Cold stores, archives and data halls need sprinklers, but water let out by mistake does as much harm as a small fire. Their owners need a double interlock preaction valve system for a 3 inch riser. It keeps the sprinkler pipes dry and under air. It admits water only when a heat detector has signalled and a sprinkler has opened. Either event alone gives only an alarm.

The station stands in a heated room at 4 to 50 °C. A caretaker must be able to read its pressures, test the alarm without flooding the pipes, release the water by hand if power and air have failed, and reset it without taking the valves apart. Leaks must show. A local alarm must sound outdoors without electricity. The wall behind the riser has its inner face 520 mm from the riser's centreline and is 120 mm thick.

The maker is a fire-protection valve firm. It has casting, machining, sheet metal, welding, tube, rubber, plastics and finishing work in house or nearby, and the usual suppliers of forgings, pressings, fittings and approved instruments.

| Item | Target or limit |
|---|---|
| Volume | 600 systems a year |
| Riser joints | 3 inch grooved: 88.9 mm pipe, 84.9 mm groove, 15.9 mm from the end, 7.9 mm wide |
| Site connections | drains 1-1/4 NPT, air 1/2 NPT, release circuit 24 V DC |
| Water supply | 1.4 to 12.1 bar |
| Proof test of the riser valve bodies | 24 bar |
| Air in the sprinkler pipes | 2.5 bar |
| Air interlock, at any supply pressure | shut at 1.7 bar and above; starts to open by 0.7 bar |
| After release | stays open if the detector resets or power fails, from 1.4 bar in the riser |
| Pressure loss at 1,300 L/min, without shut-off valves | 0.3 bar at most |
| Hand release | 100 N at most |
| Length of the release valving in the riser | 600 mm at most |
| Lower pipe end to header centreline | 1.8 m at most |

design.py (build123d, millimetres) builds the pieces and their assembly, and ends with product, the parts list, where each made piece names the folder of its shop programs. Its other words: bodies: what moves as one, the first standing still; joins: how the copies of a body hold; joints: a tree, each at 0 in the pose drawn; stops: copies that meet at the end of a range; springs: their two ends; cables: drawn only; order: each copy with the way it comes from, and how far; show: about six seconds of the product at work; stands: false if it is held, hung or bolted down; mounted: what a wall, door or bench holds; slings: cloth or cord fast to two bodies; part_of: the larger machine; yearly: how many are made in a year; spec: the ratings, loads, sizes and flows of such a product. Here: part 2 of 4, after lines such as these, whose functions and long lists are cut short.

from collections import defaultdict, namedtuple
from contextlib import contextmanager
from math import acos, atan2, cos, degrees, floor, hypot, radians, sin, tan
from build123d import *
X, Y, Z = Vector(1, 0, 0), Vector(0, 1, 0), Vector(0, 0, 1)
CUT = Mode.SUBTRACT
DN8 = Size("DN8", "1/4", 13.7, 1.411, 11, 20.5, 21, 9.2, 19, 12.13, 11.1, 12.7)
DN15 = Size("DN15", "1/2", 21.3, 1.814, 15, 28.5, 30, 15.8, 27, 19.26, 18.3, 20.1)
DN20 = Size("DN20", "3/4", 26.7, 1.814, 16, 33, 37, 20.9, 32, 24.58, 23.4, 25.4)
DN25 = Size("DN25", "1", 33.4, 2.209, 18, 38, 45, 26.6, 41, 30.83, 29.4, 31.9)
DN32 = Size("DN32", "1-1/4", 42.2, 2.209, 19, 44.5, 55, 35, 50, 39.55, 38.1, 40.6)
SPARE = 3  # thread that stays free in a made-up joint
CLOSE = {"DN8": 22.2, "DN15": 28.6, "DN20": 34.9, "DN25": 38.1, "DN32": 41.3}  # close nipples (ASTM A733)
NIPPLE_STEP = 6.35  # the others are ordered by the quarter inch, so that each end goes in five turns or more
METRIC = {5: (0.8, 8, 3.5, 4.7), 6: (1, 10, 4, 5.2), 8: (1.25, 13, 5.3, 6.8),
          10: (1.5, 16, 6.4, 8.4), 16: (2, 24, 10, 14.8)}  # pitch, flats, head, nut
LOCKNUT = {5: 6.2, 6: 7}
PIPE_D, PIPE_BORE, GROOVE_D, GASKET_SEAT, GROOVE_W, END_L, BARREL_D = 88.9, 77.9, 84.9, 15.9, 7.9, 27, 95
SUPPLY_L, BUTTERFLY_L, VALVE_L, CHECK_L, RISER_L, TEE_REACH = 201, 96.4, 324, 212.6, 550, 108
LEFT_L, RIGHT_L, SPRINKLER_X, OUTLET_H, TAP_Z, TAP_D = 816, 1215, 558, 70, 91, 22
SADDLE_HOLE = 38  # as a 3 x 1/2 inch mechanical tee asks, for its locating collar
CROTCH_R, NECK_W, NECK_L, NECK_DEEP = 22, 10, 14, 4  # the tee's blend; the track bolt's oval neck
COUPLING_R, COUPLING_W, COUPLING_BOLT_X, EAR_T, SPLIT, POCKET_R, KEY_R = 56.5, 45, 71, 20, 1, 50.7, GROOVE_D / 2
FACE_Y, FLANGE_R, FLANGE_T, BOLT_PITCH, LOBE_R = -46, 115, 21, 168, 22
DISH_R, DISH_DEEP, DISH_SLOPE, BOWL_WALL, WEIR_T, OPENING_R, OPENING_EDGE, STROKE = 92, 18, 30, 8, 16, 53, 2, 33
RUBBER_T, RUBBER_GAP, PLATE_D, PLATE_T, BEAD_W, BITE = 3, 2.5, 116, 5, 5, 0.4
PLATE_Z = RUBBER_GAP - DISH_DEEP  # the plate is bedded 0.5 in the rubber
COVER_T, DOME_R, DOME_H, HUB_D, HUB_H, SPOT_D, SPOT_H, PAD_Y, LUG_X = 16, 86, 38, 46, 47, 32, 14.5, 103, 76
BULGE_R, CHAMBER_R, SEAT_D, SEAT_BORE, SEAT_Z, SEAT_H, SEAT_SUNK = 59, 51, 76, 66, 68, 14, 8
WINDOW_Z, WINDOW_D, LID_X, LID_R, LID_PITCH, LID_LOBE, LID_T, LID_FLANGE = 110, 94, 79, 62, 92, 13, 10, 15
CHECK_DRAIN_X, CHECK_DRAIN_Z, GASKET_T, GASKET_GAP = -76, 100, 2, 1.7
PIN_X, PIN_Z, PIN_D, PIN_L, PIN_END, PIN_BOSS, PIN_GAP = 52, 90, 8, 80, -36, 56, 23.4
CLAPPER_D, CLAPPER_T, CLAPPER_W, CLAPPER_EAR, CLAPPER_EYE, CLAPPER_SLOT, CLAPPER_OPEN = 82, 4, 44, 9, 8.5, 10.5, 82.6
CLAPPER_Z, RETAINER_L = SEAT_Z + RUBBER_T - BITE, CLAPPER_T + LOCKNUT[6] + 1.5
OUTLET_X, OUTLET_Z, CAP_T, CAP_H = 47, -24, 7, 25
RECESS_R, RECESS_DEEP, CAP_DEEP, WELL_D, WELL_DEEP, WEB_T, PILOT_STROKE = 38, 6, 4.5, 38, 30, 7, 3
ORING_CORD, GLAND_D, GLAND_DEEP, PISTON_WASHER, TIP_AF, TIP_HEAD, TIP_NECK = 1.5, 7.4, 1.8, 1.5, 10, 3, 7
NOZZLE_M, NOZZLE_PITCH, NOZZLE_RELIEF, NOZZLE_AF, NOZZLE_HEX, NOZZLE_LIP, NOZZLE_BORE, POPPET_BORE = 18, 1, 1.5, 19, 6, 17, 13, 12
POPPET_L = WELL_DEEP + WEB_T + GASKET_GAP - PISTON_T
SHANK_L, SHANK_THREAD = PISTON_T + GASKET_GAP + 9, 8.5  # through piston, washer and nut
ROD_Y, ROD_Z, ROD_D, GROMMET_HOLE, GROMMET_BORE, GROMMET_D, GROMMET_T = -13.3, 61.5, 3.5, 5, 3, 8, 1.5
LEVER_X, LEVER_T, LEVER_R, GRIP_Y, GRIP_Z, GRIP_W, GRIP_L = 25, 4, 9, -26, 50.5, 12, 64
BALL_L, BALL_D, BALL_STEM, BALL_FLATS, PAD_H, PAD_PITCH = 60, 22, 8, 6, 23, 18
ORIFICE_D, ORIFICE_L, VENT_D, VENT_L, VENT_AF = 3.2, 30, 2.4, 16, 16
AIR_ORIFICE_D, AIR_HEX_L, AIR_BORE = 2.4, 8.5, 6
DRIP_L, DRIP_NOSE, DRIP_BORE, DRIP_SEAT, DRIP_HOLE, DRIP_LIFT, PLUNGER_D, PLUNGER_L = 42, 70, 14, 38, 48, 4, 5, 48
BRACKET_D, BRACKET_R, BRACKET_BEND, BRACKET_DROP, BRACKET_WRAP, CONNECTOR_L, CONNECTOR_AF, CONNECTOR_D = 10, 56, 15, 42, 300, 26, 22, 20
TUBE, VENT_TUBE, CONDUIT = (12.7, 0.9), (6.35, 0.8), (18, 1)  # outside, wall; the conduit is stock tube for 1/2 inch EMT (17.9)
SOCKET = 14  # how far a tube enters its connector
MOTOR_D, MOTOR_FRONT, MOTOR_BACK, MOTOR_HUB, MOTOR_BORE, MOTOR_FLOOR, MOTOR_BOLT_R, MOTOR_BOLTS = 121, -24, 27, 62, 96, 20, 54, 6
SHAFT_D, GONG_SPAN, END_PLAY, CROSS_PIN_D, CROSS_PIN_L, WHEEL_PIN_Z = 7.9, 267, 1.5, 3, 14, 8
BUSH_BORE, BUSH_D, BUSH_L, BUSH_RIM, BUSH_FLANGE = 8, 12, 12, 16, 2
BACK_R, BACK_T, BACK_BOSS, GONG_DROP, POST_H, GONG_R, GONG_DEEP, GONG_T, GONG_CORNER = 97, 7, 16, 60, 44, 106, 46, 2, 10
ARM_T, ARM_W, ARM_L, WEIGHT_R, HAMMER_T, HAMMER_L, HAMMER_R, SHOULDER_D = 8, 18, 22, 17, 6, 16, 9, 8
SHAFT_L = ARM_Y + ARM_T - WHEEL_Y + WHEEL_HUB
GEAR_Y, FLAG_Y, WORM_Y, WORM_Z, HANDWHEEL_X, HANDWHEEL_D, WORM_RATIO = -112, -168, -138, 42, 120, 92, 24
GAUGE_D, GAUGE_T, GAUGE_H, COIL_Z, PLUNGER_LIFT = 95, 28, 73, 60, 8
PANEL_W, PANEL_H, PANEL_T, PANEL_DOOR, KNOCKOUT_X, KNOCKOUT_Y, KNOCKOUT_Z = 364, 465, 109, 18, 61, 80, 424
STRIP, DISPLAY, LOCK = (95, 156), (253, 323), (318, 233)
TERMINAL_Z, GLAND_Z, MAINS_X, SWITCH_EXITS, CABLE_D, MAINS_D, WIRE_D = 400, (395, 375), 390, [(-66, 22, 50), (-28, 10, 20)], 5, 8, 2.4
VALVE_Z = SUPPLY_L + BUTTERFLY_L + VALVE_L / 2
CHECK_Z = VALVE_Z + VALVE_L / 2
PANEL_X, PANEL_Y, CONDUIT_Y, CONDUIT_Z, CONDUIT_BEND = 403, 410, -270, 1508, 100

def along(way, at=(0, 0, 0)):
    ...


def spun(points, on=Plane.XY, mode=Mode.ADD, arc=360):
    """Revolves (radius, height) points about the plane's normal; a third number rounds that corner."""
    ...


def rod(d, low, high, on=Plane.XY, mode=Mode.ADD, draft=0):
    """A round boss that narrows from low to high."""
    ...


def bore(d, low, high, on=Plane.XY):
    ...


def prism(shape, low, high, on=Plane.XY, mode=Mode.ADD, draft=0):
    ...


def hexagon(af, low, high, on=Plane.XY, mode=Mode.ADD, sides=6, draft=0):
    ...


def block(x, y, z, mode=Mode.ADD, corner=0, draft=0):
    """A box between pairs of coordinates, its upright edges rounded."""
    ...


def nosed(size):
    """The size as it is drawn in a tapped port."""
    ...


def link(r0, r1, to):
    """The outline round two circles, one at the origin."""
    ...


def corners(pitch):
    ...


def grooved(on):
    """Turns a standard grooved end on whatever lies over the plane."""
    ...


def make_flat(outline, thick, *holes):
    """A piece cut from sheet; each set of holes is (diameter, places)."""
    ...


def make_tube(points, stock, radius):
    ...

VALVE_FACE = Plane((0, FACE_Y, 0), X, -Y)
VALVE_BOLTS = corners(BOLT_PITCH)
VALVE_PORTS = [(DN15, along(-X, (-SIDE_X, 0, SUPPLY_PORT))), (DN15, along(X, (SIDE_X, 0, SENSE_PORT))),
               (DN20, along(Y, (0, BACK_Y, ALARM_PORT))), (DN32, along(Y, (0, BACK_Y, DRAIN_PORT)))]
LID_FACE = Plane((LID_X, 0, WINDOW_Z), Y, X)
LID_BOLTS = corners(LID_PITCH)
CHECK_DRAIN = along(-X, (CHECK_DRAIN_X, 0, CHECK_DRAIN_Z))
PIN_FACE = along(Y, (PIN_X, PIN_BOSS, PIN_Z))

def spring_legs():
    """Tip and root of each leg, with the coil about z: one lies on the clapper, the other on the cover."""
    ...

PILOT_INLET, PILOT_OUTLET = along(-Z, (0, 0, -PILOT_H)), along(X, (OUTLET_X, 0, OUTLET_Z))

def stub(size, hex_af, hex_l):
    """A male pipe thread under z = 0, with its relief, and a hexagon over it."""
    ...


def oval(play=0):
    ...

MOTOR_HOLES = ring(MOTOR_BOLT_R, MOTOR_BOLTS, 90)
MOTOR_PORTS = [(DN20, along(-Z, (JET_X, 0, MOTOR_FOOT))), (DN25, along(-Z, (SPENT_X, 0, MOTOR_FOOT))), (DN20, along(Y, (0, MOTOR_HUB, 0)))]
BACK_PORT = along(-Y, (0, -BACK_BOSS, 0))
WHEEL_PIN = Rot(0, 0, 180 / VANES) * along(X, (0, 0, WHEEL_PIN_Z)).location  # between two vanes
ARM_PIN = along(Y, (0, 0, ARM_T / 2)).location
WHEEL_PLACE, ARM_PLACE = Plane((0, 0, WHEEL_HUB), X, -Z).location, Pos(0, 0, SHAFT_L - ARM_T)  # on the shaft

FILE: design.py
def make_gong_shaft():
    with BuildPart() as shaft:
        rod(SHAFT_D, 0, SHAFT_L)
        for pin in (WHEEL_PLACE * WHEEL_PIN, ARM_PLACE * ARM_PIN):
            bore(CROSS_PIN_D, -SHAFT_D, SHAFT_D, Plane(pin))
    return shaft.part

def back_casting():
    centre = along(Y, (0, 0, -GONG_DROP))
    with BuildPart() as plate:
        rod(2 * BACK_R, 0, BACK_T, centre, draft=4)
        rod(23, BACK_T, POST_H, centre, draft=3)
        rod(26, BACK_T, BACK_BOSS, along(Y), draft=4)
        rod(42, -BACK_BOSS, 0, BACK_PORT, draft=3)
        fillet([edge for edge in plate.edges().filter_by(GeomType.CIRCLE) if edge.radius < BACK_R / 2 and round(edge.center().Y) in (0, BACK_T)], 3)
    return plate.part


def make_gong_plate():
    centre = along(Y, (0, 0, -GONG_DROP))
    with BuildPart() as plate:
        add(back_casting())
        bore(DN20.nose, -BACK_BOSS, 0, BACK_PORT)
        bore(DN20.drill, -BACK_BOSS - 3, 0, BACK_PORT)
        bore(BUSH_D, 0, BACK_BOSS, along(Y))
        bore(6.8, 0, POST_H, centre)
        bore(8, POST_H - 18, POST_H, centre)
    return plate.part


def make_gong_shell():
    with BuildPart() as shell:
        rod(2 * GONG_R, -GONG_T, GONG_DEEP)
        fillet(shell.edges().sort_by(Axis.Z)[0], GONG_CORNER + GONG_T)
        offset(amount=-GONG_T, openings=shell.faces().sort_by(Axis.Z)[-1])
        bore(9, -GONG_T, 0)
    return shell.part


def arm_outline():
    """The round tail balances hammer and pivot."""
    with BuildSketch() as outline:
        SlotCenterToCenter(2 * ARM_L, ARM_W)
        with Locations((-ARM_L, 0)):
            Circle(WEIGHT_R)
    return outline.sketch


def make_striker_arm():
    with BuildPart() as arm:
        add(make_flat(arm_outline(), ARM_T, (BUSH_BORE, [(0, 0)]), (6, [(ARM_L, 0)])))
        bore(CROSS_PIN_D, -ARM_W, ARM_W, Plane(ARM_PIN))
    return arm.part


def make_hammer():
    return make_flat(link(HAMMER_R, HAMMER_R, (HAMMER_L, 0)), HAMMER_T - 1, (SHOULDER_D + 0.4, [(0, 0)]))


# ---------------------------------------------------------------- bought fittings and units

Port = namedtuple("Port", "at way size male", defaults=[False])


def mouth(way, size, reach=None, male=False):
    return Port(way * (reach or size.reach), way, size, male)


def tail(size):
    """The male end of a piece that stands on z = 0."""
    return mouth(-Z, size, size.deep + SPARE, True)


def sockets(ports, passage=None):
    for at, way, size, _ in ports:
        bore(size.d, -size.deep, 0, along(way, at))
        bore(passage or size.bore, -at.dot(way), 0, along(way, at))


def hex_ends(ports):
    for at, way, size, _ in ports:
        rod(size.af - 1, -at.dot(way), 0, along(way, at))
        hexagon(size.af, -size.deep * 0.6, 0, along(way, at))


def make_fitting(name):
    """An elbow, tee or cross with banded ends."""
    ports = PORTS[name]
    with BuildPart() as fitting:
        if len(ports) == 2:
            size = ports[0].size
            add(make_tube([ports[0].at, (0, 0, 0), ports[1].at], (size.band - 4, (size.band - 4 - ports[1].size.bore) / 2), size.band / 2))
        else:
            for at, way, size, _ in ports:
                rod(size.band - 4 - 0.4 * abs(way.Z), -at.dot(way), 0, along(way, at))
            rod(ports[0].size.band - 4, -ports[2].size.band / 2, ports[2].size.band / 2, along(X))
        for at, way, size, _ in ports:
            rod(size.band, -size.deep / 3, 0, along(way, at))
        for at, way, size, _ in ports:
            bore(size.d, -size.deep, 0, along(way, at))
            if len(ports) > 2:
                bore(size.bore - 0.4 * abs(way.Z), -at.dot(way) - 4 * abs(way.X), 0, along(way, at))
    return fitting.part


def make_union_half(name):
    (at, way, size, _), = PORTS[name]
    with BuildPart() as half:
        hexagon(size.af, 0, at.length, along(way), sides=8)
        if "head" in name:
            hexagon(size.af + 11, 0, size.deep, along(way), sides=8)  # the nut, drawn tight
        sockets(PORTS[name])
    return half.part


def make_plug(size):
    with BuildPart() as plug:
        rod(size.d, -size.deep - SPARE, -SPARE - 1)
        hexagon(size.d * 0.65, -SPARE - 1, size.d / 4, sides=4)
    return plug.part


def make_spring_check():
    """Without its poppet."""
    with BuildPart() as part:
        for at, way, size, _ in PORTS["Spring check"]:
            rod(size.d, 0, at.length, along(way))
        hexagon(DN15.af - 3, -5, 5, along(X))
        bore(DN15.bore, -DN15.af, DN15.af, along(X))
    return part.part


def make_strainer(name):
    size, leg = PORTS[name][0].size, along(X + Z, -X * PORTS[name][0].size.d * 0.4)
    with BuildPart() as strainer:
        hex_ends(PORTS[name])
        rod(size.af - 3, 0, 2.1 * size.d, leg)
        hexagon(size.af - 3, 2.1 * size.d, 2.4 * size.d, leg)
        hexagon(size.d / 2, 2.4 * size.d, 2.75 * size.d, leg, sides=4)
        sockets(PORTS[name])
    return strainer.part


def make_swing_check(name):
    size = PORTS[name][0].size
    with BuildPart() as check:
        hex_ends(PORTS[name])
        spun([(0, -size.af * 0.62), (size.af * 0.4, -size.af * 0.62), (size.af * 0.55, -size.af * 0.52), (size.af * 0.55, size.af * 0.7), (0, size.af * 0.7)])
        hexagon(size.af * 0.9, size.af * 0.7, size.af * 0.9)
        sockets(PORTS[name])
    return check.part


def make_regulator():
    with BuildPart() as regulator:
        hex_ends(PORTS["Regulator"])
        rod(30, -10, 16)
        hexagon(36, 16, 23, sides=8)
        rod(27, 23, 42)
        hexagon(27, 42, 64, sides=18)
        sockets(PORTS["Regulator"])
    return regulator.part


def stop_sizes(name):
    """Passage, stem, bonnet height and the handwheel's height, when shut, of a screw-down valve."""
    return {DN8: (6, 6, 18, 38), DN15: (11, 8, 28, 58), DN32: (24, 10, 46, 90)}[PORTS[name][0].size]


def make_stop_valve(name):
    size, (passage, stem, bonnet, wheel) = PORTS[name][0].size, stop_sizes(name)
    with BuildPart() as body:
        hex_ends(PORTS[name])
        r = size.af * 0.62
        with BuildSketch(Plane.XZ):
            with BuildLine():
                ThreePointArc((r * 0.8, -r), (r, 0), (r * 0.8, bonnet * 0.8))
                Polyline((r * 0.8, bonnet * 0.8), (0, bonnet * 0.8), (0, -r), (r * 0.8, -r))
            make_face()
        revolve(axis=Axis.Z)
        hexagon(size.af * 0.85, bonnet * 0.8, bonnet)
        rod(stem + 6, bonnet, wheel - 14)
        hexagon(stem + 8, wheel - 14, wheel - 6)  # packing nut
        if name == "Gauge valve":
            rod(16, 0, 20, along(Y))
            hexagon(9, 20, 27, along(Y), sides=4)  # plugged test port
        sockets(PORTS[name], passage)
        bore(passage + 2.1, -passage / 2 - 1, 1.5 * passage + 2)
        bore(stem + 0.1, 0, wheel)
    return body.part


def make_stop_spindle(name):
    (passage, stem, _, high), d = stop_sizes(name), {DN8: 48, DN15: 54, DN32: 76}[PORTS[name][0].size]
    with BuildPart() as spindle:
        with BuildSketch(Plane.XY.offset(high)):
            Circle(d * 0.45)
            with PolarLocations(d * 0.4, 8):
                Circle(d * 0.1)
            Circle(d * 0.33, mode=CUT)
            with PolarLocations(d * 0.18, 4):
                Rectangle(d * 0.36, d * 0.1)
        extrude(amount=d / 8)
        rod(stem + 5, high - 2, high + d / 8 + 2)
        rod(stem, 0, high)
        rod(passage + 2, -passage / 2 - 1, passage / 2 + 2)
    return spindle.part


def make_ball_valve(pad=False):
    with BuildPart() as body:
        hex_ends(PORTS["Ball valve"])
        rod(DN15.band, -14, 14, along(X))
        rod(15, 0, LEVER_X - 0.5)
        if pad:
            block((-15, 15), (0, PAD_H), (-7, 7))
            for side in (-1, 1):
                bore(5, PAD_H - 10, PAD_H, along(Y, (side * PAD_PITCH / 2, 0, 0)))
        sockets(PORTS["Ball valve"], 14)
        bore(BALL_D + 0.1, -8.1, 8.1)
        bore(BALL_STEM + 0.1, 0, LEVER_X)
    return body.part


def make_ball(handle=True):
    """Ball and stem, open; the station's has no handle of its own."""
    with BuildPart() as ball:
        rod(BALL_D, -8, 8)
        bore(14, -BALL_D, BALL_D, along(X))
        rod(BALL_STEM, 8, LEVER_X + LEVER_T)
        rod(6, 8, LEVER_X + LEVER_T + 8)
        if handle:
            with BuildSketch(Plane.XZ):
                with BuildLine():
                    Polyline((-9, LEVER_X + 1.5), (14, LEVER_X + 1.5), (36, 42), (98, 42))
                trace(line_width=3)
            extrude(amount=9, both=True)
            block((42, 100), (-10.5, 10.5), (39, 45), corner=5)
            hexagon(12, LEVER_X + 3, LEVER_X + 8)
        else:
            for side in (-1, 1):
                block(sorted((side * BALL_FLATS / 2, side * BALL_STEM)), (-BALL_STEM, BALL_STEM), (LEVER_X, LEVER_X + LEVER_T), CUT)
    return ball.part


def make_relief_valve():
    with BuildPart() as valve:
        stub(DN8, 15, 10)
        hexagon(16, 11, 15)
        rod(13, 10, 16)
        rod(18, 16, 30)
        bore(6, -DN8.deep - SPARE, 0)
    return valve.part


GAUGE_FACE = Plane((0, 0, GAUGE_H - DN8.deep - SPARE), X, -Y)


def make_gauge():
    r, t = GAUGE_D / 2, GAUGE_T / 2
    with BuildPart() as case:
        stub(DN8, 14, 14)
        spun([(0, -t), (r - 3, -t), (r - 1.5, 2 - t), (r - 1.5, 4), (r, 4), (r, t - 1), (r - 1, t), (r - 4, t), (r - 4, 4), (0, 4)], GAUGE_FACE)
        bore(4, -DN8.deep - SPARE, 0)
    return case.part


def make_gauge_dial():
    with BuildPart() as dial:
        rod(GAUGE_D - 8, 4, 5, GAUGE_FACE)
        with BuildSketch(GAUGE_FACE.offset(5)):
            with PolarLocations(GAUGE_D / 2 - 10, 13, -45, 270, endpoint=True):
                Rectangle(7, 1)
        extrude(amount=-0.4, mode=CUT)
        bore(3.1, 4, 5, GAUGE_FACE)
    return dial.part


def make_gauge_pointer():
    with BuildPart() as pointer:
        with BuildSketch(GAUGE_FACE.offset(7)):
            Polygon((-2, -20), (2, -20), (0.5, 36), (-0.5, 36), align=None, rotation=20)
            Circle(4)
        extrude(amount=1)
        rod(3, 4, 7, GAUGE_FACE)
    return pointer.part

def make_gauge_window():
    with BuildPart() as window:
        rod(GAUGE_D - 8, GAUGE_T / 2 - 3, GAUGE_T / 2 - 1, GAUGE_FACE)
    return window.part


def make_pressure_switch():
    with BuildPart() as switch:
        stub(DN15, 22, 6)
        hexagon(41, 6, 20)
        block((-69, 28), (-30, 30), (20, 25), corner=5)
        block((-67.5, 26.5), (-28.5, 28.5), (25, 95), corner=4, draft=3)
        bore(6, -DN15.deep - SPARE, 0)
    return switch.part


def make_solenoid():
    with BuildPart() as valve:
        hex_ends(PORTS["Solenoid valve"][:2])
        block((-23, 23), (-23, 23), (-12, 24), corner=7)
        for x, y in corners(34):
            hexagon(8, 24, 28, along(Z, (x, y, 0)))
        rod(24, 24, 40)
        block((-22, 22), (-21, 21), (COIL_Z - 21, COIL_Z + 23), corner=4)
        hexagon(14, COIL_Z, COIL_Z + 28)
        rod(28, 0, 40, along(-Y, (0, 0, COIL_Z)))
        sockets(PORTS["Solenoid valve"][:2], PLUNGER_LIFT)
        bore(DN15.d, 40 - DN15.deep, 40, along(-Y, (0, 0, COIL_Z)))
        bore(12.1, -5, 35 + PLUNGER_LIFT)
    return valve.part

def make_solenoid_core():
    with BuildPart() as core:
        rod(12, -5, 35)
    return core.part


def make_connector(stock, size=DN15):
    """A compression connector from 1/2 NPT to a tube or conduit."""
    with BuildPart() as connector:
        stub(size, 23, 6)
        rod(stock[0] + 4, 6, 10)
        hexagon(stock[0] + 8, 10, 22)
        bore(stock[0], 22 - SOCKET, 22)
        bore(stock[0] - 2 * stock[1], -DN15.deep - SPARE, 22)
    return connector.part


def make_conduit_elbow():
    with BuildPart() as body:
        prism(link(16.5, 16.5, (0, 50)), -14, 16, Plane.YZ)
        for z in (-8, 58):
            rod(8, 16, 18.5, along(X, (0, 0, z)))
        for at, way, size, _ in PORTS["Conduit elbow"]:
            rod(28, -20, 0, along(way, at))
        sockets(PORTS["Conduit elbow"])
    return body.part


def make_conduit_box(name, deep, high):
    with BuildPart() as box:
        block((-56.5, 56.5), (-deep / 2, deep / 2), (-high / 2, high / 2), corner=2)
        if name == "Junction box":
            for x in (-47, 47):
                rod(9, deep / 2, deep / 2 + 3, along(-Y, (x, 0, 0)))
        else:
            block((-44, 44), (3 - deep / 2, deep / 2 - 3), (high / 2, high / 2 + 2))
        sockets(PORTS[name])
    return box.part


def make_heat_detector():
    with BuildPart() as detector:
        stub(DN15, 24, 2)
        rod(14, 2, 68)
    return detector.part


def make_panel():
    with BuildPart() as cabinet:
        block((3, PANEL_W - 3), (PANEL_DOOR, PANEL_T), (3, PANEL_H - 3))
        block((0, PANEL_W), (0, PANEL_DOOR), (0, PANEL_H))
        block((4.5, PANEL_W - 4.5), (3, PANEL_T - 1.5), (4.5, PANEL_H - 4.5), CUT)
        block(STRIP, (-1, 0), (0, PANEL_H))
        block(STRIP, (-1, 1.5), DISPLAY, CUT)
        rod(20, 0, 4, along(-Y, (LOCK[0], 0, LOCK[1])))
        block((LOCK[0] - 1, LOCK[0] + 1), (-4, -1), (LOCK[1] - 5, LOCK[1] + 5), CUT)
        block((20, 100), (KNOCKOUT_Y - 12, PANEL_T - 1.5), (TERMINAL_Z - 30, TERMINAL_Z))  # terminal strip and cable glands
        for d, face in [(CABLE_D, along(-X, (3, KNOCKOUT_Y + 12, z))) for z in GLAND_Z] + [(MAINS_D, along(X, (PANEL_W - 3, KNOCKOUT_Y, TERMINAL_Z - 15)))]:
            hexagon(d + 10, 0, 10, face)
            bore(d, -2, 10, face)
        for at, way, size, _ in PORTS["Panel"]:
            rod(30, -size.deep, 0, along(way, at))
            bore(size.d, -size.deep, 0, along(way, at))
    return cabinet.part


def make_panel_window():
    with BuildPart() as window:
        block(STRIP, (0, 1.5), DISPLAY)
    return window.part


def make_butterfly():
    with BuildPart() as body:
        rod(PIPE_D, -BUTTERFLY_L / 2, BUTTERFLY_L / 2)
        for way in (Z, -Z):
            grooved(along(way, way * -BUTTERFLY_L / 2))
        rod(44, 0, -GEAR_Y, along(-Y))
        rod(30, 0, 58, along(Y))
        rod(26, -20, 23, along(Z, (29, -86, 0)))  # conduit hub of the tamper switches
        bore(DN15.drill, 13, 23, along(Z, (29, -86, 0)))
        with BuildSketch() as gear:
            with Locations((-3, 14)):
                RectangleRounded(84, 108, 9)
            Circle(48)
            with Locations((-3, 14)):
                Rectangle(100, 108, mode=Mode.INTERSECT)
        prism(gear.sketch, -GEAR_Y, -FLAG_Y - 12, Plane.XZ)
        with BuildSketch() as lid:
            offset(gear.sketch, 2)
        prism(lid.sketch, -FLAG_Y - 12, -FLAG_Y - 3, Plane.XZ)
        for x in (-36, 30):
            for z in (-31, 59):
                hexagon(11, 0, 5, along(-Y, (x, FLAG_Y + 3, z)))
        rod(26, 0, 62, along(X, (0, WORM_Y, WORM_Z)))
        bore(14.1, 0, 62, along(X, (0, WORM_Y, WORM_Z)))
        bore(PIPE_BORE - 3, -BUTTERFLY_L, BUTTERFLY_L)
        bore(12.1, -50, -FLAG_Y, along(-Y))
    return body.part


def make_butterfly_disc():
    with BuildPart() as flap:
        r = (PIPE_BORE - 3.1) / 2
        spun([(0, -4), (r - 4, -4), (r, -1), (r, 1), (r - 4, 4), (0, 4)], along(X))
        rod(12, -50, 12 - FLAG_Y, along(-Y))
        with BuildSketch(Plane.YZ) as flag:
            with Locations((FLAG_Y - 27, 0)):
                Rectangle(46, 76)
            fillet(flag.vertices().group_by(Axis.X)[0], 16)
        extrude(amount=2, both=True)
    return flap.part


def make_handwheel():
    on = along(X, (0, WORM_Y, WORM_Z))
    with BuildPart() as wheel:
        with BuildSketch(on.offset(HANDWHEEL_X)):
            Circle(HANDWHEEL_D / 2)
            with PolarLocations(HANDWHEEL_D / 2 + 7, 12):
                Circle(9, mode=CUT)
            Circle(HANDWHEEL_D / 2 - 13, mode=CUT)
        extrude(amount=14)
        with BuildSketch(on.offset(HANDWHEEL_X + 1)):
            with PolarLocations(18, 4):
                Rectangle(36, 10)
        extrude(amount=6)
        rod(24, HANDWHEEL_X - 14, HANDWHEEL_X + 9, on)
        rod(14, 0, HANDWHEEL_X + 12, on)
    return wheel.part


SADDLE_BOLT, SADDLE_LUG, SADDLE_GAP = 62, 20, 4


def make_saddle(outlet):
    """A half of the mechanical tee, on the -x side of its pipe."""
    with BuildPart() as saddle:
        rod(PIPE_D + 15, -COUPLING_W / 2, COUPLING_W / 2)
        prism(link(14, 14, (2 * SADDLE_BOLT, 0)), -SADDLE_LUG, 0, Plane((0, -SADDLE_BOLT, 0), Y, X))
        if outlet:
            rod(77, 0, 58, along(-X))
            hexagon(46, 58, 94, along(-X))
        split(bisect_by=along(-X, (-SADDLE_GAP, 0, 0)))
        bore(PIPE_D, -PIPE_D, PIPE_D)
        if outlet:
            rod(SADDLE_HOLE - 1, 38, 50, along(-X))  # the collar that locates it in the pipe's hole
            sockets(PORTS["Saddle tee"])
        for side in (-1, 1):
            bore(11, -SADDLE_LUG, 0, along(X, (0, side * SADDLE_BOLT, 0)))
    return saddle.part


def make_weld_outlet():
    with BuildPart() as outlet:
        spun([(0, 34), (25, 34), (16, OUTLET_H), (0, OUTLET_H)])
        sockets(PORTS["Weld outlet"])
        bore(PIPE_D, -PIPE_D, PIPE_D, along(X))
    return outlet.part


def make_sprinkler():
    with BuildPart() as frame:
        stub(DN15, 22, 5)
        with BuildSketch(Plane.XZ):
            with Locations((0, 17)):
                RectangleRounded(27, 30, 8)
                RectangleRounded(19, 22, 5, mode=CUT)
        extrude(amount=2.5, both=True)
        rod(8, 27, 35)
        with BuildSketch(Plane.XY.offset(35)):
            Circle(21)
            with PolarLocations(19, 12):
                Rectangle(8, 2, mode=CUT)
        extrude(amount=2.5)
        bore(11, -DN15.deep - SPARE, 2)
    return frame.part


def make_bolt(d, length):
    with BuildPart() as bolt:
        hexagon(METRIC[d][1], 0, METRIC[d][2])
        rod(d, -length, 0)
    return bolt.part


def make_screw(d, length, head, high):
    with BuildPart() as screw:
        rod(head, 0, high)
        fillet(screw.edges().sort_by(Axis.Z)[-1], high * 0.7)
        rod(d, -length, 0)
        hexagon(d * 0.6, high / 2, high, mode=CUT)
    return screw.part


def make_track_bolt():
    with BuildPart() as bolt:
        spun([(0, 0), (9.5, 0), (9.5, 5.5, 4.5), (0, 5.5)])
        prism(oval(), -NECK_DEEP, 0)
        rod(10, -60, -NECK_DEEP)
    return bolt.part


def make_nut(d, locking=False):
    with BuildPart() as nut:
        hexagon(METRIC[d][1], 0, METRIC[d][3])
        if locking:
            rod(METRIC[d][1] * 0.9, 0, LOCKNUT[d])
        bore(d, 0, 20)
    return nut.part


def make_flange_nut():
    """DIN 6923 M10; its flange bridges the oval pocket of a coupling's ear."""
    with BuildPart() as nut:
        spun([(0, 0), (10.9, 0), (10.9, 1.5), (7.4, 3), (0, 3)])
        hexagon(15, 0, 10)
        bore(10, 0, 10)
    return nut.part


def make_set_screw():
    with BuildPart() as screw:
        rod(5, -5, 0)
        hexagon(2.5, -2, 0, mode=CUT)
    return screw.part


def make_knob():
    with BuildPart() as nut:
        rod(10, 0, 6.5)
        rod(20, 6.5, 11.5)
        bore(5, 0, 11.5)
    return nut.part


def make_rivet():
    with BuildPart() as rivet:
        spun([(0, 1.8), (1.8, 1.2), (2.6, 0), (1.5, 0), (1.5, -3.3), (2.6, -3.3), (1.8, -4.5), (0, -5.1)])
    return rivet.part


def make_shoulder_screw():
    with BuildPart() as screw:
        rod(6, -11, -2)
        rod(4.6, -2, 0)
        rod(SHOULDER_D, 0, HAMMER_T)
        rod(13, HAMMER_T, HAMMER_T + 5.5)
        hexagon(4, HAMMER_T + 2, HAMMER_T + 5.5, mode=CUT)
    return screw.part


def make_cross_pin():
    with BuildPart() as pin:
        rod(CROSS_PIN_D, -CROSS_PIN_L / 2, CROSS_PIN_L / 2)
        bore(CROSS_PIN_D - 1.2, -CROSS_PIN_L, CROSS_PIN_L)
        block((-0.2, 0.2), (0, CROSS_PIN_D), (-CROSS_PIN_L, CROSS_PIN_L), CUT)
    return pin.part


def make_grommet():
    with BuildPart() as grommet:
        for side in (Z, -Z):
            rod(GROMMET_D, GROMMET_T / 2, 1.5 * GROMMET_T, along(side))
        fillet(grommet.edges(), 0.6)
        rod(GROMMET_HOLE, -GROMMET_T, GROMMET_T)
        bore(GROMMET_BORE, -2 * GROMMET_T, 2 * GROMMET_T)
    return grommet.part


def make_bush():
    with BuildPart() as bush:
        rod(BUSH_RIM, 0, BUSH_FLANGE)
        rod(BUSH_D, BUSH_FLANGE - BUSH_L, 0)  # sold oversize, for a reamed seat
        bore(BUSH_BORE, -BUSH_L, BUSH_FLANGE)
        rims = bush.edges().filter_by(GeomType.CIRCLE).group_by(Axis.Z)
        chamfer(rims[0] + rims[-1], 0.4)
    return bush.part


def make_o_ring():
    with BuildPart() as seal:
        Torus((5 + ORING_CORD) / 2, ORING_CORD / 2)
    return seal.part


# ---------------------------------------------------------------- parts list

PIECES, PORTS, UNITS = {}, {}, {}
RED, ZINC, BRASS, STEEL, RUBBER, BLACK = "#b3241c paint", "zinc steel", "brass", "stainless steel", "black rubber", "black paint"
STAINLESS, EPDM, IRON = "stainless steel 304", "rubber EPDM", "ductile iron"


def thread(d, pitch, start, end, male=False):
    return {"male": male, "d": d, "pitch": pitch, "from": start, "to": end}


def metric(d, low, high, male=False, pitch=None):
    return thread(d, pitch or METRIC[d][0], Z * low, Z * high, male)


def listed(name, entry, ports, threads, spare=0):
    PORTS[name] = list(ports)
    threads = [*threads, *(thread(s.d, s.pitch, at, at - way * (s.deep + spare * (not male)), male) for at, way, s, male in ports)]
    PIECES[name] = entry | ({"threads": threads} if threads else {})


def made(name, material, finish, ports=(), threads=(), **more):
    listed(name, {"folder": name.lower().replace(" ", "_").replace("-", ""), "material": material, "finish": finish, **more},
           [p if p.male else p._replace(size=nosed(p.size)) for p in ports], threads, SPARE)


def bought(name, text, material="malleable iron", finish=ZINC, ports=(), threads=(), part_of=None):
    """`part_of` names the piece that it is sold and fitted with."""
    listed(name, {"bought": text or PIECES[part_of]["bought"], "material": material, "finish": finish}, ports, threads)
    if part_of:
        UNITS.setdefault(part_of, [part_of]).append(name)


def faces(ports):
    return [Port(face.origin, face.z_dir, size) for size, face in ports]


def run(size, reach=None, male=False):
    return [mouth(-X, size, reach, male), mouth(X, size, reach, male)]


def bolt_holes(d, places, face, deep):
    return [thread(d, METRIC[d][0], face.from_local_coords(p), face.from_local_coords((*p, -deep))) for p in places]


made("Valve body", IRON, RED, faces(VALVE_PORTS), bolt_holes(16, VALVE_BOLTS, VALVE_FACE, FLANGE_T - 2))
made("Valve cover", IRON, RED, [mouth(Z, DN15, HUB_H)])
made("Check body", IRON, RED, faces([(DN32, CHECK_DRAIN), (DN8, PIN_FACE)]), bolt_holes(10, LID_BOLTS, LID_FACE, LID_FLANGE - 2))
for name in ("Coupling half", "Header tee"):
    made(name, IRON, "#c8501e paint")
made("Funnel", "cast iron", BLACK)
for name in ("Diaphragm ply", "Pilot ply"):
    made(name, "fabric", "white plastic")
for name in ("Diaphragm", "Check gasket", "Clapper facing", "Pilot diaphragm", "Actuator facing", "Poppet facing", "Coupling gasket", "Motor gasket"):
    made(name, EPDM, RUBBER)
for name in ("Diaphragm plate", "Piston washer", "Gong shaft", "Clapper", "Hinge pin", "Actuator spring", "Fail-safe spring", "Clapper spring", "Drip spring"):
    made(name, STAINLESS, STEEL)
made("Hammer", "brass C260", BRASS)
made("Clapper retainer", STAINLESS, STEEL, threads=[metric(6, 2, RETAINER_L, True)])
made("Actuator stud", "brass C360", BRASS, threads=[metric(5, SHANK_L - SHANK_THREAD, SHANK_L, True)])
made("Check cover", "mild steel S235", RED)
made("Check seat", "phosphor bronze", "bronze")
made("Pilot body", "brass CC754S", BRASS, faces([(DN15, PILOT_INLET), (DN15, PILOT_OUTLET)]), [metric(NOZZLE_M, -WELL_DEEP, -WELL_DEEP - WEB_T, pitch=NOZZLE_PITCH)])
made("Pilot cover", "brass CC754S", BRASS, [mouth(Z, DN15, CAP_H)])
for name in ("Piston", "Fail-safe piston", "Poppet sleeve"):
    made(name, "brass C360", BRASS)
for name in ("Actuator seat", "Poppet seat"):
    made(name, "brass C360", BRASS, threads=[metric(NOZZLE_M, -WEB_T, -NOZZLE_RELIEF, True, NOZZLE_PITCH)])
made("Poppet", "brass C360", BRASS, threads=[metric(5, POPPET_L + SHANK_L - SHANK_THREAD, POPPET_L + SHANK_L, True)])
for name in ("Station box", "Station door"):
    made(name, "steel DC01", RED)
made("Station lever", "structural steel S355", ZINC)
made("Break rod", "acrylic", "clear")
made("Restriction", "brass C360", BRASS, [tail(DN15), mouth(Z, DN15, ORIFICE_L)])
made("Air restrictor", "brass C360", BRASS, [tail(DN8), mouth(Z, DN8, AIR_HEX_L + DN8.deep + SPARE, True)])
made("Vent fitting", "brass C360", BRASS, [tail(DN8)])
made("Funnel connector", "brass C360", BRASS, [tail(DN15)], bolt_holes(5, [(0, 0)], along(X, (CONNECTOR_D / 2, 0, CONNECTOR_L - SOCKET / 2)), (CONNECTOR_D - BRACKET_D) / 2))
made("Drip valve body", "brass C360", BRASS, [tail(DN15)])
made("Drip plunger", "brass C360", BRASS, threads=[metric(5, PLUNGER_L - 14, PLUNGER_L, True)])
made("Funnel bracket", "mild steel S235", ZINC)
for name in ("Supply pipe", "Riser pipe", "Left header", "Right header", "Grooved stub"):
    made(name, "mild steel S235", RED)
made("Motor housing", "aluminium A356", RED, faces(MOTOR_PORTS), bolt_holes(5, MOTOR_HOLES, Plane((0, MOTOR_FRONT, 0), X, -Y), 13))
made("Motor cover", "aluminium 5052-H32", RED)
made("Water wheel", "acetal (POM)", "white plastic")
made("Gong plate", "aluminium A356", RED, threads=[thread(DN20.nose, DN20.pitch, BACK_PORT.origin, (0, 0, 0)), thread(8, 1.25, (0, POST_H, -GONG_DROP), (0, POST_H - 18, -GONG_DROP))])
PORTS["Gong plate"] = faces([(nosed(DN20), BACK_PORT)])
made("Gong shell", "steel DC01", RED)
made("Striker arm", STAINLESS, STEEL, threads=[thread(6, 1, (ARM_L, 0, 0), (ARM_L, 0, ARM_T))])

for size in (DN8, DN15, DN20, DN25, DN32):
    bought(f"Elbow {size.dn}", f"90 degree elbow {size.inch} NPT, class 150", ports=[mouth(-X, size), mouth(Z, size)])
for size in (DN15, DN25):
    bought(f"Half elbow {size.dn}", f"45 degree elbow {size.inch} NPT, class 150", ports=[mouth(way, size, size.reach * 0.8) for way in (-X, (X + Z).normalized())])
bought("Reducing elbow", "90 degree elbow 3/4 x 1/2 NPT, class 150", ports=[mouth(-X, DN20), mouth(Z, DN15, DN20.reach)])
for name, a, b, c, reach, branch in (("Tee DN15", DN15, DN15, DN15, 28.5, 28.5), ("Tee DN20", DN20, DN20, DN20, 33, 33), ("Gauge tee", DN15, DN8, DN15, 28.5, 28.5),
                                     ("Bypass tee", DN15, DN15, DN8, 25, 25), ("Alarm tee", DN20, DN15, DN20, 33, 33), ("Drain tee", DN32, DN32, DN15, 36, 39)):
    bought(name, f"tee {a.inch} x {b.inch} x {c.inch} NPT, class 150", ports=[mouth(-X, a, reach), mouth(X, b, reach if b != DN8 else 25), mouth(Z, c, branch)])
bought("Cross", "cross 1/2 NPT, class 150", ports=run(DN15) + [mouth(Z, DN15), mouth(-Z, DN15)])
for size in (DN8, DN15, DN20):
    bought(f"Union head {size.dn}", f"flat-faced union {size.inch} NPT, class 150", ports=[mouth(-X, size, 2 * size.deep + 1)])
    bought(f"Union tail {size.dn}", f"flat-faced union {size.inch} NPT, class 150", ports=[mouth(X, size, size.deep + 1)])
for size, reach in ((DN8, 30), (DN15, 40), (DN20, 46)):
    bought(f"Strainer {size.dn}", f"Y-strainer {size.inch} NPT", "brass", BRASS, run(size, reach))
for size, reach in ((DN15, 30), (DN20, 36)):
    bought(f"Swing check {size.dn}", f"swing check valve {size.inch} NPT", "brass", BRASS, run(size, reach))
for size in (DN8, DN15):
    bought(f"Plug {size.dn}", f"square head plug {size.inch} NPT", ports=[tail(size)])
bought("Pin plug", PIECES["Plug DN8"]["bought"], ports=[tail(nosed(DN8))])
bought("Spring check", "spring check valve 1/2 NPT, male ends", "brass", BRASS, [mouth(-X, nosed(DN15), 24, True), mouth(X, DN15, 24, True)])
bought("Regulator", "air regulator 1/4 NPT, 0 to 4 bar", "brass", BRASS, run(DN8, 22))
bought("Relief valve", "relief valve 1/4 NPT, 3.1 bar", "brass", BRASS, [tail(DN8)])
STOP_VALVES = {"Drain valve": ("angle valve 1-1/4 NPT", [mouth(-Z, DN32, 47), mouth(X, DN32, 47)]), "Globe valve": ("globe valve 1/2 NPT", run(DN15, 32)),
               "Gauge valve": ("three-way gauge test valve 1/4 NPT", run(DN8, 26)), "Angle valve": ("angle valve 1/4 NPT", [mouth(-Z, DN8, 24), mouth(X, DN8, 24)])}
for name, (text, ports) in STOP_VALVES.items():
    bought(name, text, "brass", BRASS, ports)
    bought(f"{name} spindle", text, "brass", RED)

bought("Ball valve", "ball valve 1/2 NPT with lever, 30 bar", "brass", BRASS, run(DN15, BALL_L / 2))
bought("Ball valve lever", None, "steel", "#d9a400 plastic", part_of="Ball valve")
bought("Station valve", "ball valve 1/2 NPT with mounting pad, quarter-turn stop and bare stem, 30 bar", "brass", BRASS, run(DN15, BALL_L / 2),
       bolt_holes(5, [(-PAD_PITCH / 2, 0), (PAD_PITCH / 2, 0)], Plane((0, PAD_H, 0), X, Y), 10))
bought("Station ball", None, "brass", "chrome", threads=[metric(6, LEVER_X + LEVER_T, LEVER_X + LEVER_T + 8, True)], part_of="Station valve")
for name, reads in (("Water gauge", "0 to 20 bar"), ("Air gauge", "0 to 5.5 bar, retarded to 17 bar")):
    bought(name, f"Bourdon pressure gauge 95, {reads}, 1/4 NPT below", "stainless steel", BLACK, [tail(DN8)])
    for part, material, finish in (("dial", "aluminium", "white paint"), ("pointer", "aluminium", BLACK), ("window", "PC", "clear")):
        bought(f"{name} {part}", None, material, finish, part_of=name)
bought("Pressure switch", "low air supervisory pressure switch 1/2 NPT, set to 2.1 bar falling, proof 17 bar, 24 V 2 A", "aluminium", RED, [tail(DN15)])
bought("Waterflow switch", "waterflow alarm pressure switch 1/2 NPT, 0.4 bar rising, proof 17 bar, 24 V 2 A", "aluminium", RED, [tail(DN15)])

bought("Solenoid valve", "releasing solenoid valve 1/2 NPT, normally closed, 24 V DC 10 W, 12.1 bar", "brass", BRASS, run(DN15, 34) + [Port(Vector(0, -40, COIL_Z), -Y, DN15)])
bought("Solenoid core", None, "stainless steel", STEEL, part_of="Solenoid valve")
bought("Tube connector", "compression connector 1/2 NPT x 12.7 tube", "brass", BRASS, [tail(DN15)])
bought("Port connector", PIECES["Tube connector"]["bought"], "brass", BRASS, [tail(nosed(DN15))])
bought("Conduit connector", "compression connector for EMT conduit, 1/2 NPT", "steel", ports=[tail(DN15)])
bought("Conduit elbow", "conduit body type LL, 1/2 NPT", "aluminium", "grey paint", [mouth(-X, DN15, 28), mouth(Z, DN15, 80)])
bought("Junction box", "cast conduit box with cover and three hubs, 1/2 NPT", "aluminium", "grey paint", run(DN15, 56.5) + [mouth(Y, DN15, 27)])
bought("Detector box", "cast conduit box with cover and three hubs, 1/2 NPT, shallow", "aluminium", "grey paint", run(DN15, 56.5) + [mouth(-Z, DN15, 27)])
bought("Heat detector", "rate-compensated heat detector 1/2 NPT, 24 V", "stainless steel", STEEL, [tail(DN15)])
bought("Panel", "releasing control panel 24 V DC, with fused mains supply unit, earth stud and fused standby battery", "steel", RED,
       [Port(Vector(3, KNOCKOUT_Y, KNOCKOUT_Z), -X, DN15), Port(Vector(KNOCKOUT_X, KNOCKOUT_Y, PANEL_H - 3), Z, DN15)])
bought("Panel window", None, "PC", "#20262b plastic", part_of="Panel")
bought("Butterfly valve", "supervised butterfly valve 3 inch grooved, with worm gear, 20 bar", IRON, BLACK)
bought("Butterfly disc", None, IRON, "#d9a400 paint", part_of="Butterfly valve")
bought("Butterfly handwheel", None, IRON, BLACK, part_of="Butterfly valve")
bought("Saddle tee", "mechanical tee 3 inch with gasket, outlet 1/2 NPT", IRON, "#c8501e paint", [mouth(-X, DN15, 94)])
bought("Saddle strap", PIECES["Saddle tee"]["bought"], IRON, "#c8501e paint")
bought("Weld outlet", "weld outlet 1/2 NPT for 3 inch pipe", "mild steel S235", RED, [mouth(Z, DN15, OUTLET_H)])
bought("Sprinkler", "upright sprinkler 1/2 NPT, K80, 68 C", "brass", BRASS, [tail(DN15)])
bought("Sprinkler bulb", None, "glass", "#d02020 plastic", part_of="Sprinkler")
bought("Wall plate", "push-on pipe wall plate 1 inch", "steel", "chrome")
bought("Bush", "flanged sintered bush 8 x 12 x 12, flange 16 x 2", "sintered bronze", "bronze")
bought("Spacer", "aluminium round spacer M5 x 20, plain, outside 10", "aluminium", "aluminium")
bought("Hammer pivot", "shoulder screw 8 x 6, M6, stainless", STAINLESS, STEEL, threads=[metric(6, -2, -11, True)])
bought("Coupling bolt", "oval-neck track bolt M10 x 60, class 8.8, zinc plated", "steel", threads=[metric(10, -25, -60, True)])
bought("Coupling nut", "flange nut M10, smooth, class 8, zinc plated, DIN 6923", "steel", threads=[metric(10, 0, 10)])
bought("Cross pin", "slotted spring pin ISO 8752 3 x 14, stainless", "stainless spring steel 301", STEEL)
bought("Rod grommet", "rubber grommet for a 5 mm hole, 5 x 3, 1.5 mm panel", "rubber", RUBBER)
for name in ("Cross pin", "Rod grommet"):
    PIECES[name]["flexible"] = True
for name, text in {"Cover bolt": "ISO4017 M16x35", "Check bolt": "ISO4017 M10x25", "Saddle bolt": "ISO4017 M10x60", "Pilot bolt": "ISO4017 M6x25",
                   "Gong bolt": "ISO4017 M8x16", "Station screw": "ISO7045 M5x30",
                   "Nut M10": "ISO4032 M10", "Nut M6": "ISO4032 M6", "Set screw": "ISO4026 M5x5", "Drip knob": "DIN466 M5", "Door rivet": "RIVET 3x3.3"}.items():
    PIECES[name] = {"bought": text}
for name, text in {"Motor screw": "ISO7045 M5x16", "Locknut M6": "ISO7040 M6", "Locknut M5": "ISO7040 M5"}.items():
    PIECES[name] = {"bought": text, "material": STAINLESS, "finish": STEEL}
PIECES["O-ring"] = {"bought": "ORING 5x1.5", "material": EPDM, "finish": RUBBER}


# ---------------------------------------------------------------- pipe fitting

PLACES, STEPS, JOINS, JOINTS, STOPS, CABLES, BODIES = defaultdict(list), [[]], [], [], [], [], {"frame": []}
NIPPLES, CUT_PIPES, TUBES = {}, {}, {}


def step(copies, way, travel):
    """`way` is a direction, or a list of moves from the place outward."""
    STEPS[-1].append({"put": copies} | ({} if not STEPS[-1] else {"path": way} if isinstance(way, list) else {"from": way, "travel": travel}))


def put(name, places, way=None, travel=25):
    """Adds copies of a piece, and the step that brings them in from `way`."""
    copies = []
    for part in UNITS.get(name, [name]):
        for place in places if isinstance(places, list) else [places]:
            PLACES[part].append(place)
            copies.append(last(part))
    step(copies, way, travel)
    return copies


def last(name):
    return f"{name}-{len(PLACES[name])}"


@contextmanager
def bench(name, way, travel=25):
    """What is put together inside is built aside, then fitted as one."""
    STEPS.append([])
    yield
    steps = STEPS.pop()
    STEPS[-1].append({"group": name, "steps": steps})
    step([f"@{name}"], way, travel)


def point(place, p=(0, 0, 0)):
    return Plane(place).from_local_coords(p)


def aim(place, way):
    return point(place, way) - point(place)


def joint(name, kind, copies, place, axis, limits=None, on="frame", **more):
    BODIES[name] = copies
    JOINTS.append({"name": name, "type": kind, "on": on, "moves": name, "at": point(place), "axis": aim(place, axis)} | ({"range": limits} if limits else {}) | more)


def stop(name, at, *between):
    STOPS.append({"joint": name, "at": at, "between": between})


def ends(name, place):
    return [Port(point(place, p.at), aim(place, p.way), p.size, p.male) for p in PORTS[name]]


def nipple(port, gap, cut=None, far=None):
    """A close nipple, the longest one that a gap between two sockets takes, or a pipe `cut` for it; `far` is the second socket's size."""
    first, second = sorted((port.size, far or port.size))
    size = next(s for s in (DN8, DN15, DN20, DN25, DN32) if s.dn == first.dn)
    plain, longest = gap + 2 * (size.deep - SPARE), floor((gap + 2 * size.deep - 1) / NIPPLE_STEP) * NIPPLE_STEP
    length = round(plain) if cut else CLOSE[size.dn] if plain < CLOSE[size.dn] + 1 else longest
    name = cut or f"{'Nipple' if first == size else 'Port nipple' if second == size else 'Shaft nipple'} {size.dn} x {length:.0f}"
    tips = [Port(Vector(), -Z, first, True), Port(Z * length, Z, second, True)]
    if cut:
        made(name, "mild steel S235", ZINC, tips)
    else:
        bought(name, f"pipe nipple {size.inch} NPT x {length:.1f}, galvanised", "steel")
        PIECES[name]["threads"] = [thread(t.size.d, size.pitch, t.at, t.at - t.way * min(size.deep, length / 2), True) for t in tips]
    (CUT_PIPES if cut else NIPPLES)[name] = size, length, tips
    way = port.way if first == port.size else -port.way
    put(name, along(way, port.at + port.way * gap / 2 - way * length / 2).location, port.way)


def seat(port, name, toward=None, by=0, gap=None, cut=None, **goal):
    """Where a piece comes that is screwed to `port` by its own port `by`, its branch or stem turned `toward`, its origin at x, y or z."""
    own = PORTS[name][by]
    turned = Plane((0, 0, 0), toward, -port.way) if toward else along(-port.way)
    turn = turned.location * Plane((0, 0, 0), X if abs(own.way.Z) > 0.9 else Z, own.way).location.inverse()
    origin = port.at - aim(turn, own.at)
    if own.male or port.male:
        gap = SPARE - own.size.deep
    else:
        for axis, value in goal.items():
            gap = (value - getattr(origin, axis.upper())) / getattr(port.way, axis.upper())
        gap = gap or CLOSE[own.size.dn] - 2 * (own.size.deep - SPARE)
        nipple(port, gap, cut, own.size)
    return Pos(origin + port.way * gap) * turn


def lay(port, name, toward=None, by=0, **where):
    """Screws a piece on, and gives its other ports; the order gives only its straight move."""
    place = seat(port, name, toward, by, **where)
    put(name, place, port.way)
    others = [p for k, p in enumerate(ends(name, place)) if k != by]
    return others[0] if len(others) == 1 else others


def half_union(port, kind, **where):
    place = seat(port, f"Union {kind} {port.size.dn}", **where)
    put(f"Union {kind} {port.size.dn}", place, port.way)
    return place


def union(port, **where):
    place, name = half_union(port, "head", **where), f"Union tail {port.size.dn}"
    put(name, place, port.way)
    return ends(name, place)[0]


def stop_valve(port, name, toward, setting, is_open, **where):
    place, lift = seat(port, name, toward, **where), stop_sizes(name)[0]
    spindle, turn = f"{name} spindle", 180 * lift
    copies = put(name, place, port.way)
    PLACES[spindle].append(place * Pos(0, 0, lift * is_open))
    copies.append(last(spindle))
    joint(setting, "screw", copies[1:], place, Z, [-turn, 0] if is_open else [0, turn], pitch=2)
    return ends(name, place)[1]


def ball_valve(port, toward, setting, is_open, by=0, **where):
    place = seat(port, "Ball valve", toward, by, **where)
    body, lever = put("Ball valve", place, port.way)
    PLACES["Ball valve lever"][-1] = place * Rot(0, 0, 0 if is_open else -90)
    joint(setting, "hinge", [lever], place, -Z if is_open else Z, [0, 90], holds_by=[body, lever])
    return ends("Ball valve", place)[1 - by]


def gauge(port, reads, name="Water gauge"):
    lay(port, name, X)
    JOINS.extend([last(f"{name} {part}"), last(name), "glue"] for part in ("dial", "window"))  # held by the bezel, as sold
    joint(reads, "hinge", [last(f"{name} pointer")], PLACES[name][-1] * GAUGE_FACE.location, Z, [-155, 115], holds_by="load")


def tube(name, start, way, points, stock, radius, joined, how="crimp"):
    """A bent tube that leaves a socket, through points; "crimp" stands for the connector's nut and compression ring."""
    made(name, "mild steel S235" if stock == CONDUIT else "copper", ZINC if stock == CONDUIT else "copper")
    TUBES[name] = [Vector()] + [Vector(p) - start for p in points], stock, radius
    JOINS.append([*put(name, Pos(start), way, 400 if stock != CONDUIT else 25), joined, how])


def connector(port, name):
    """Screws a compression connector in; gives the point where its tube ends."""
    lay(port, name)
    return point(PLACES[name][-1], Z * (22 - SOCKET))


def drain(name, port, straight, points, radius, fitting="Tube connector"):
    start = connector(port, fitting)
    tube(name, start, port.way, [start + port.way * straight, *points], TUBE, radius, last(fitting))


def conduit(name, port, points, closed=True):
    """A conduit from a hub through points; the last is the mouth of the hub that takes its other end."""
    start, ends_at = connector(port, "Conduit connector"), Vector(points[-1])
    way = (ends_at - (Vector(points[-2]) if len(points) > 1 else start)).normalized()
    inset = 2 * SPARE + 22 - SOCKET if closed else 0
    tube(name, start, port.way, [*points[:-1], ends_at - way * inset], CONDUIT, CONDUIT_BEND, last("Conduit connector"))
    if closed:
        place = along(-way, ends_at - way * 2 * SPARE).location
        JOINS.append([*put("Conduit connector", place, way), last(name), "crimp"])
        return ends("Conduit connector", place)[0]


def cable(points, d=CABLE_D, finish=RUBBER, shift=0):
    """A cable along square corners (x, y, z, radius)."""
    path = [Vector(p[:3]) + Vector(shift, shift, shift) for p in points]
    through = []
    for k, (a, b) in enumerate(zip(path, path[1:])):
        way = (b - a).normalized()
        through += [["frame", a + way * sum(points[k][3:]), way], ["frame", b - way * sum(points[k + 1][3:]), way]]
    CABLES.append({"d": d, "finish": finish, "through": through})


def leads(*points):
    """Both leads of a device, side by side in its conduit."""
    for side, finish in ((1, "red plastic"), (-1, "black plastic")):
        cable(points, WIRE_D, finish, side)


def coupled(place, fit):
    """Slips a gasket on a grooved end, has `fit` bring the next piece, and bolts the coupling over both."""
    put("Coupling gasket", place, aim(place, Z))
    fit()
    for turn, way in ((0, Y), (180, -Y)):
        put("Coupling half", place * Rot(0, 0, turn), [aim(place, way * 48), aim(place, X * -170)])
    for side in (X, -X):
        put("Coupling bolt", place * Plane(side * COUPLING_BOLT_X - Y * (SPLIT + EAR_T), X, -Y).location, [aim(place, Y * -62), aim(place, side * 150)])
        put("Coupling nut", place * along(Y, side * COUPLING_BOLT_X + Y * (SPLIT + EAR_T)).location, aim(place, Y))


def butterfly(z, name):
    place = Pos(0, 0, z + BUTTERFLY_L / 2)
    body, flap, wheel = put("Butterfly valve", place, Z)
    joint(name, "hinge", [flap], place, Y, [0, 90], holds_by=[body, flap])
    joint(f"{name} wheel", "hinge", [wheel], place * Pos(0, WORM_Y, WORM_Z), X, [0, 90 * WORM_RATIO], holds_by=[body, wheel])


def deluge_valve():
    place = Pos(0, 0, VALVE_Z)
    face = place * VALVE_FACE.location
    at = lambda h, x=0, y=0: face * Pos(x, y, h)
    with bench("deluge valve", Z):
        put("Valve body", place)
        with bench("diaphragm", -Y, 60):
            ply, skin = put("Diaphragm ply", face) + put("Diaphragm", face, -Y)
            moving = put("Diaphragm plate", at(PLATE_Z), -Y)
            JOINS.extend([insert, skin, "overmould"] for insert in (ply, *moving))
        put("Valve cover", at(RUBBER_GAP), -Y)
        put("Cover bolt", [at(RUBBER_GAP + SPOT_H, *p) for p in VALVE_BOLTS], -Y, 45)
    joint("deluge", "slide", moving, face, Z, [0, STROKE], holds_by="load")  # the diaphragm's middle goes with its plate, and the web turns over
    stop("deluge", STROKE, "Diaphragm plate-1", "Valve cover-1")
    SLINGS.extend([copy, "frame", "deluge"] for copy in (skin, ply))


def riser_check():
    at = lambda z, x=0, y=0: Pos(x, y, CHECK_Z + z)
    lid = at(0) * LID_FACE.location
    with bench("riser check", Z):
        put("Check body", at(0))
        JOINS.append([*put("Check seat", at(SEAT_Z - SEAT_H), Z, 170), "Check body-1", "press"])
        with bench("clapper", [Z * 36, X * 130]):
            moving = put("Clapper", at(CLAPPER_Z)) + put("Clapper facing", at(CLAPPER_Z - RUBBER_T), -Z)
            moving += put("Clapper retainer", at(CLAPPER_Z), -Z) + put("Locknut M6", at(CLAPPER_Z + CLAPPER_T), Z)
        coil = at(0) * Plane((PIN_X, 0, PIN_Z), X, -Y).location
        spring, = put("Clapper spring", coil, X, 70)
        put("Hinge pin", at(0) * along(Y, (PIN_X, PIN_END + 0.6, PIN_Z)).location, Y, 100)
        put("Pin plug", seat(ends("Check body", at(0))[1], "Pin plug") * Pos(0, 0, -SPARE), Y)  # it makes up at 10 deep, and has room for 12
        put("Check gasket", lid * Pos(0, 0, (GASKET_GAP - GASKET_T) / 2), X)
        put("Check cover", lid * Pos(0, 0, GASKET_GAP), X)
        put("Check bolt", [lid * Pos(*p, GASKET_GAP + LID_T) for p in LID_BOLTS], X, 30)
    joint("clapper", "hinge", moving, at(PIN_Z, PIN_X), Y, [0, CLAPPER_OPEN], holds_by="load")
    on_clapper, on_cover = (point(coil, tip) for tip, _ in spring_legs())
    SPRINGS.append({"copy": spring, "from": ["frame", on_cover], "to": ["clapper", on_clapper]})
    stop("clapper", 0, "Clapper facing-1", "Check seat-1")
    stop("clapper", CLAPPER_OPEN, "Clapper-1", "Check body-1")

def pilot_diaphragm(name, place):
    """Clamps a diaphragm on its piston; gives the pieces that move with the piston."""
    at = lambda z: place * Pos(0, 0, z)
    seal = put("O-ring", at(GASKET_GAP - GLAND_DEEP / 2), Z)
    with bench(f"{name} diaphragm", Z):
        layers = put("Pilot ply", at((GASKET_GAP - GASKET_T) / 2)) + put("Pilot diaphragm", at((GASKET_GAP - GASKET_T) / 2), Z)
    JOINS.append([*layers, "overmould"])
    SLINGS.extend([copy, "frame", name] for copy in layers)
    return seal + put("Piston washer", at(GASKET_GAP), Z) + put("Locknut M5", at(GASKET_GAP + PISTON_WASHER), Z)
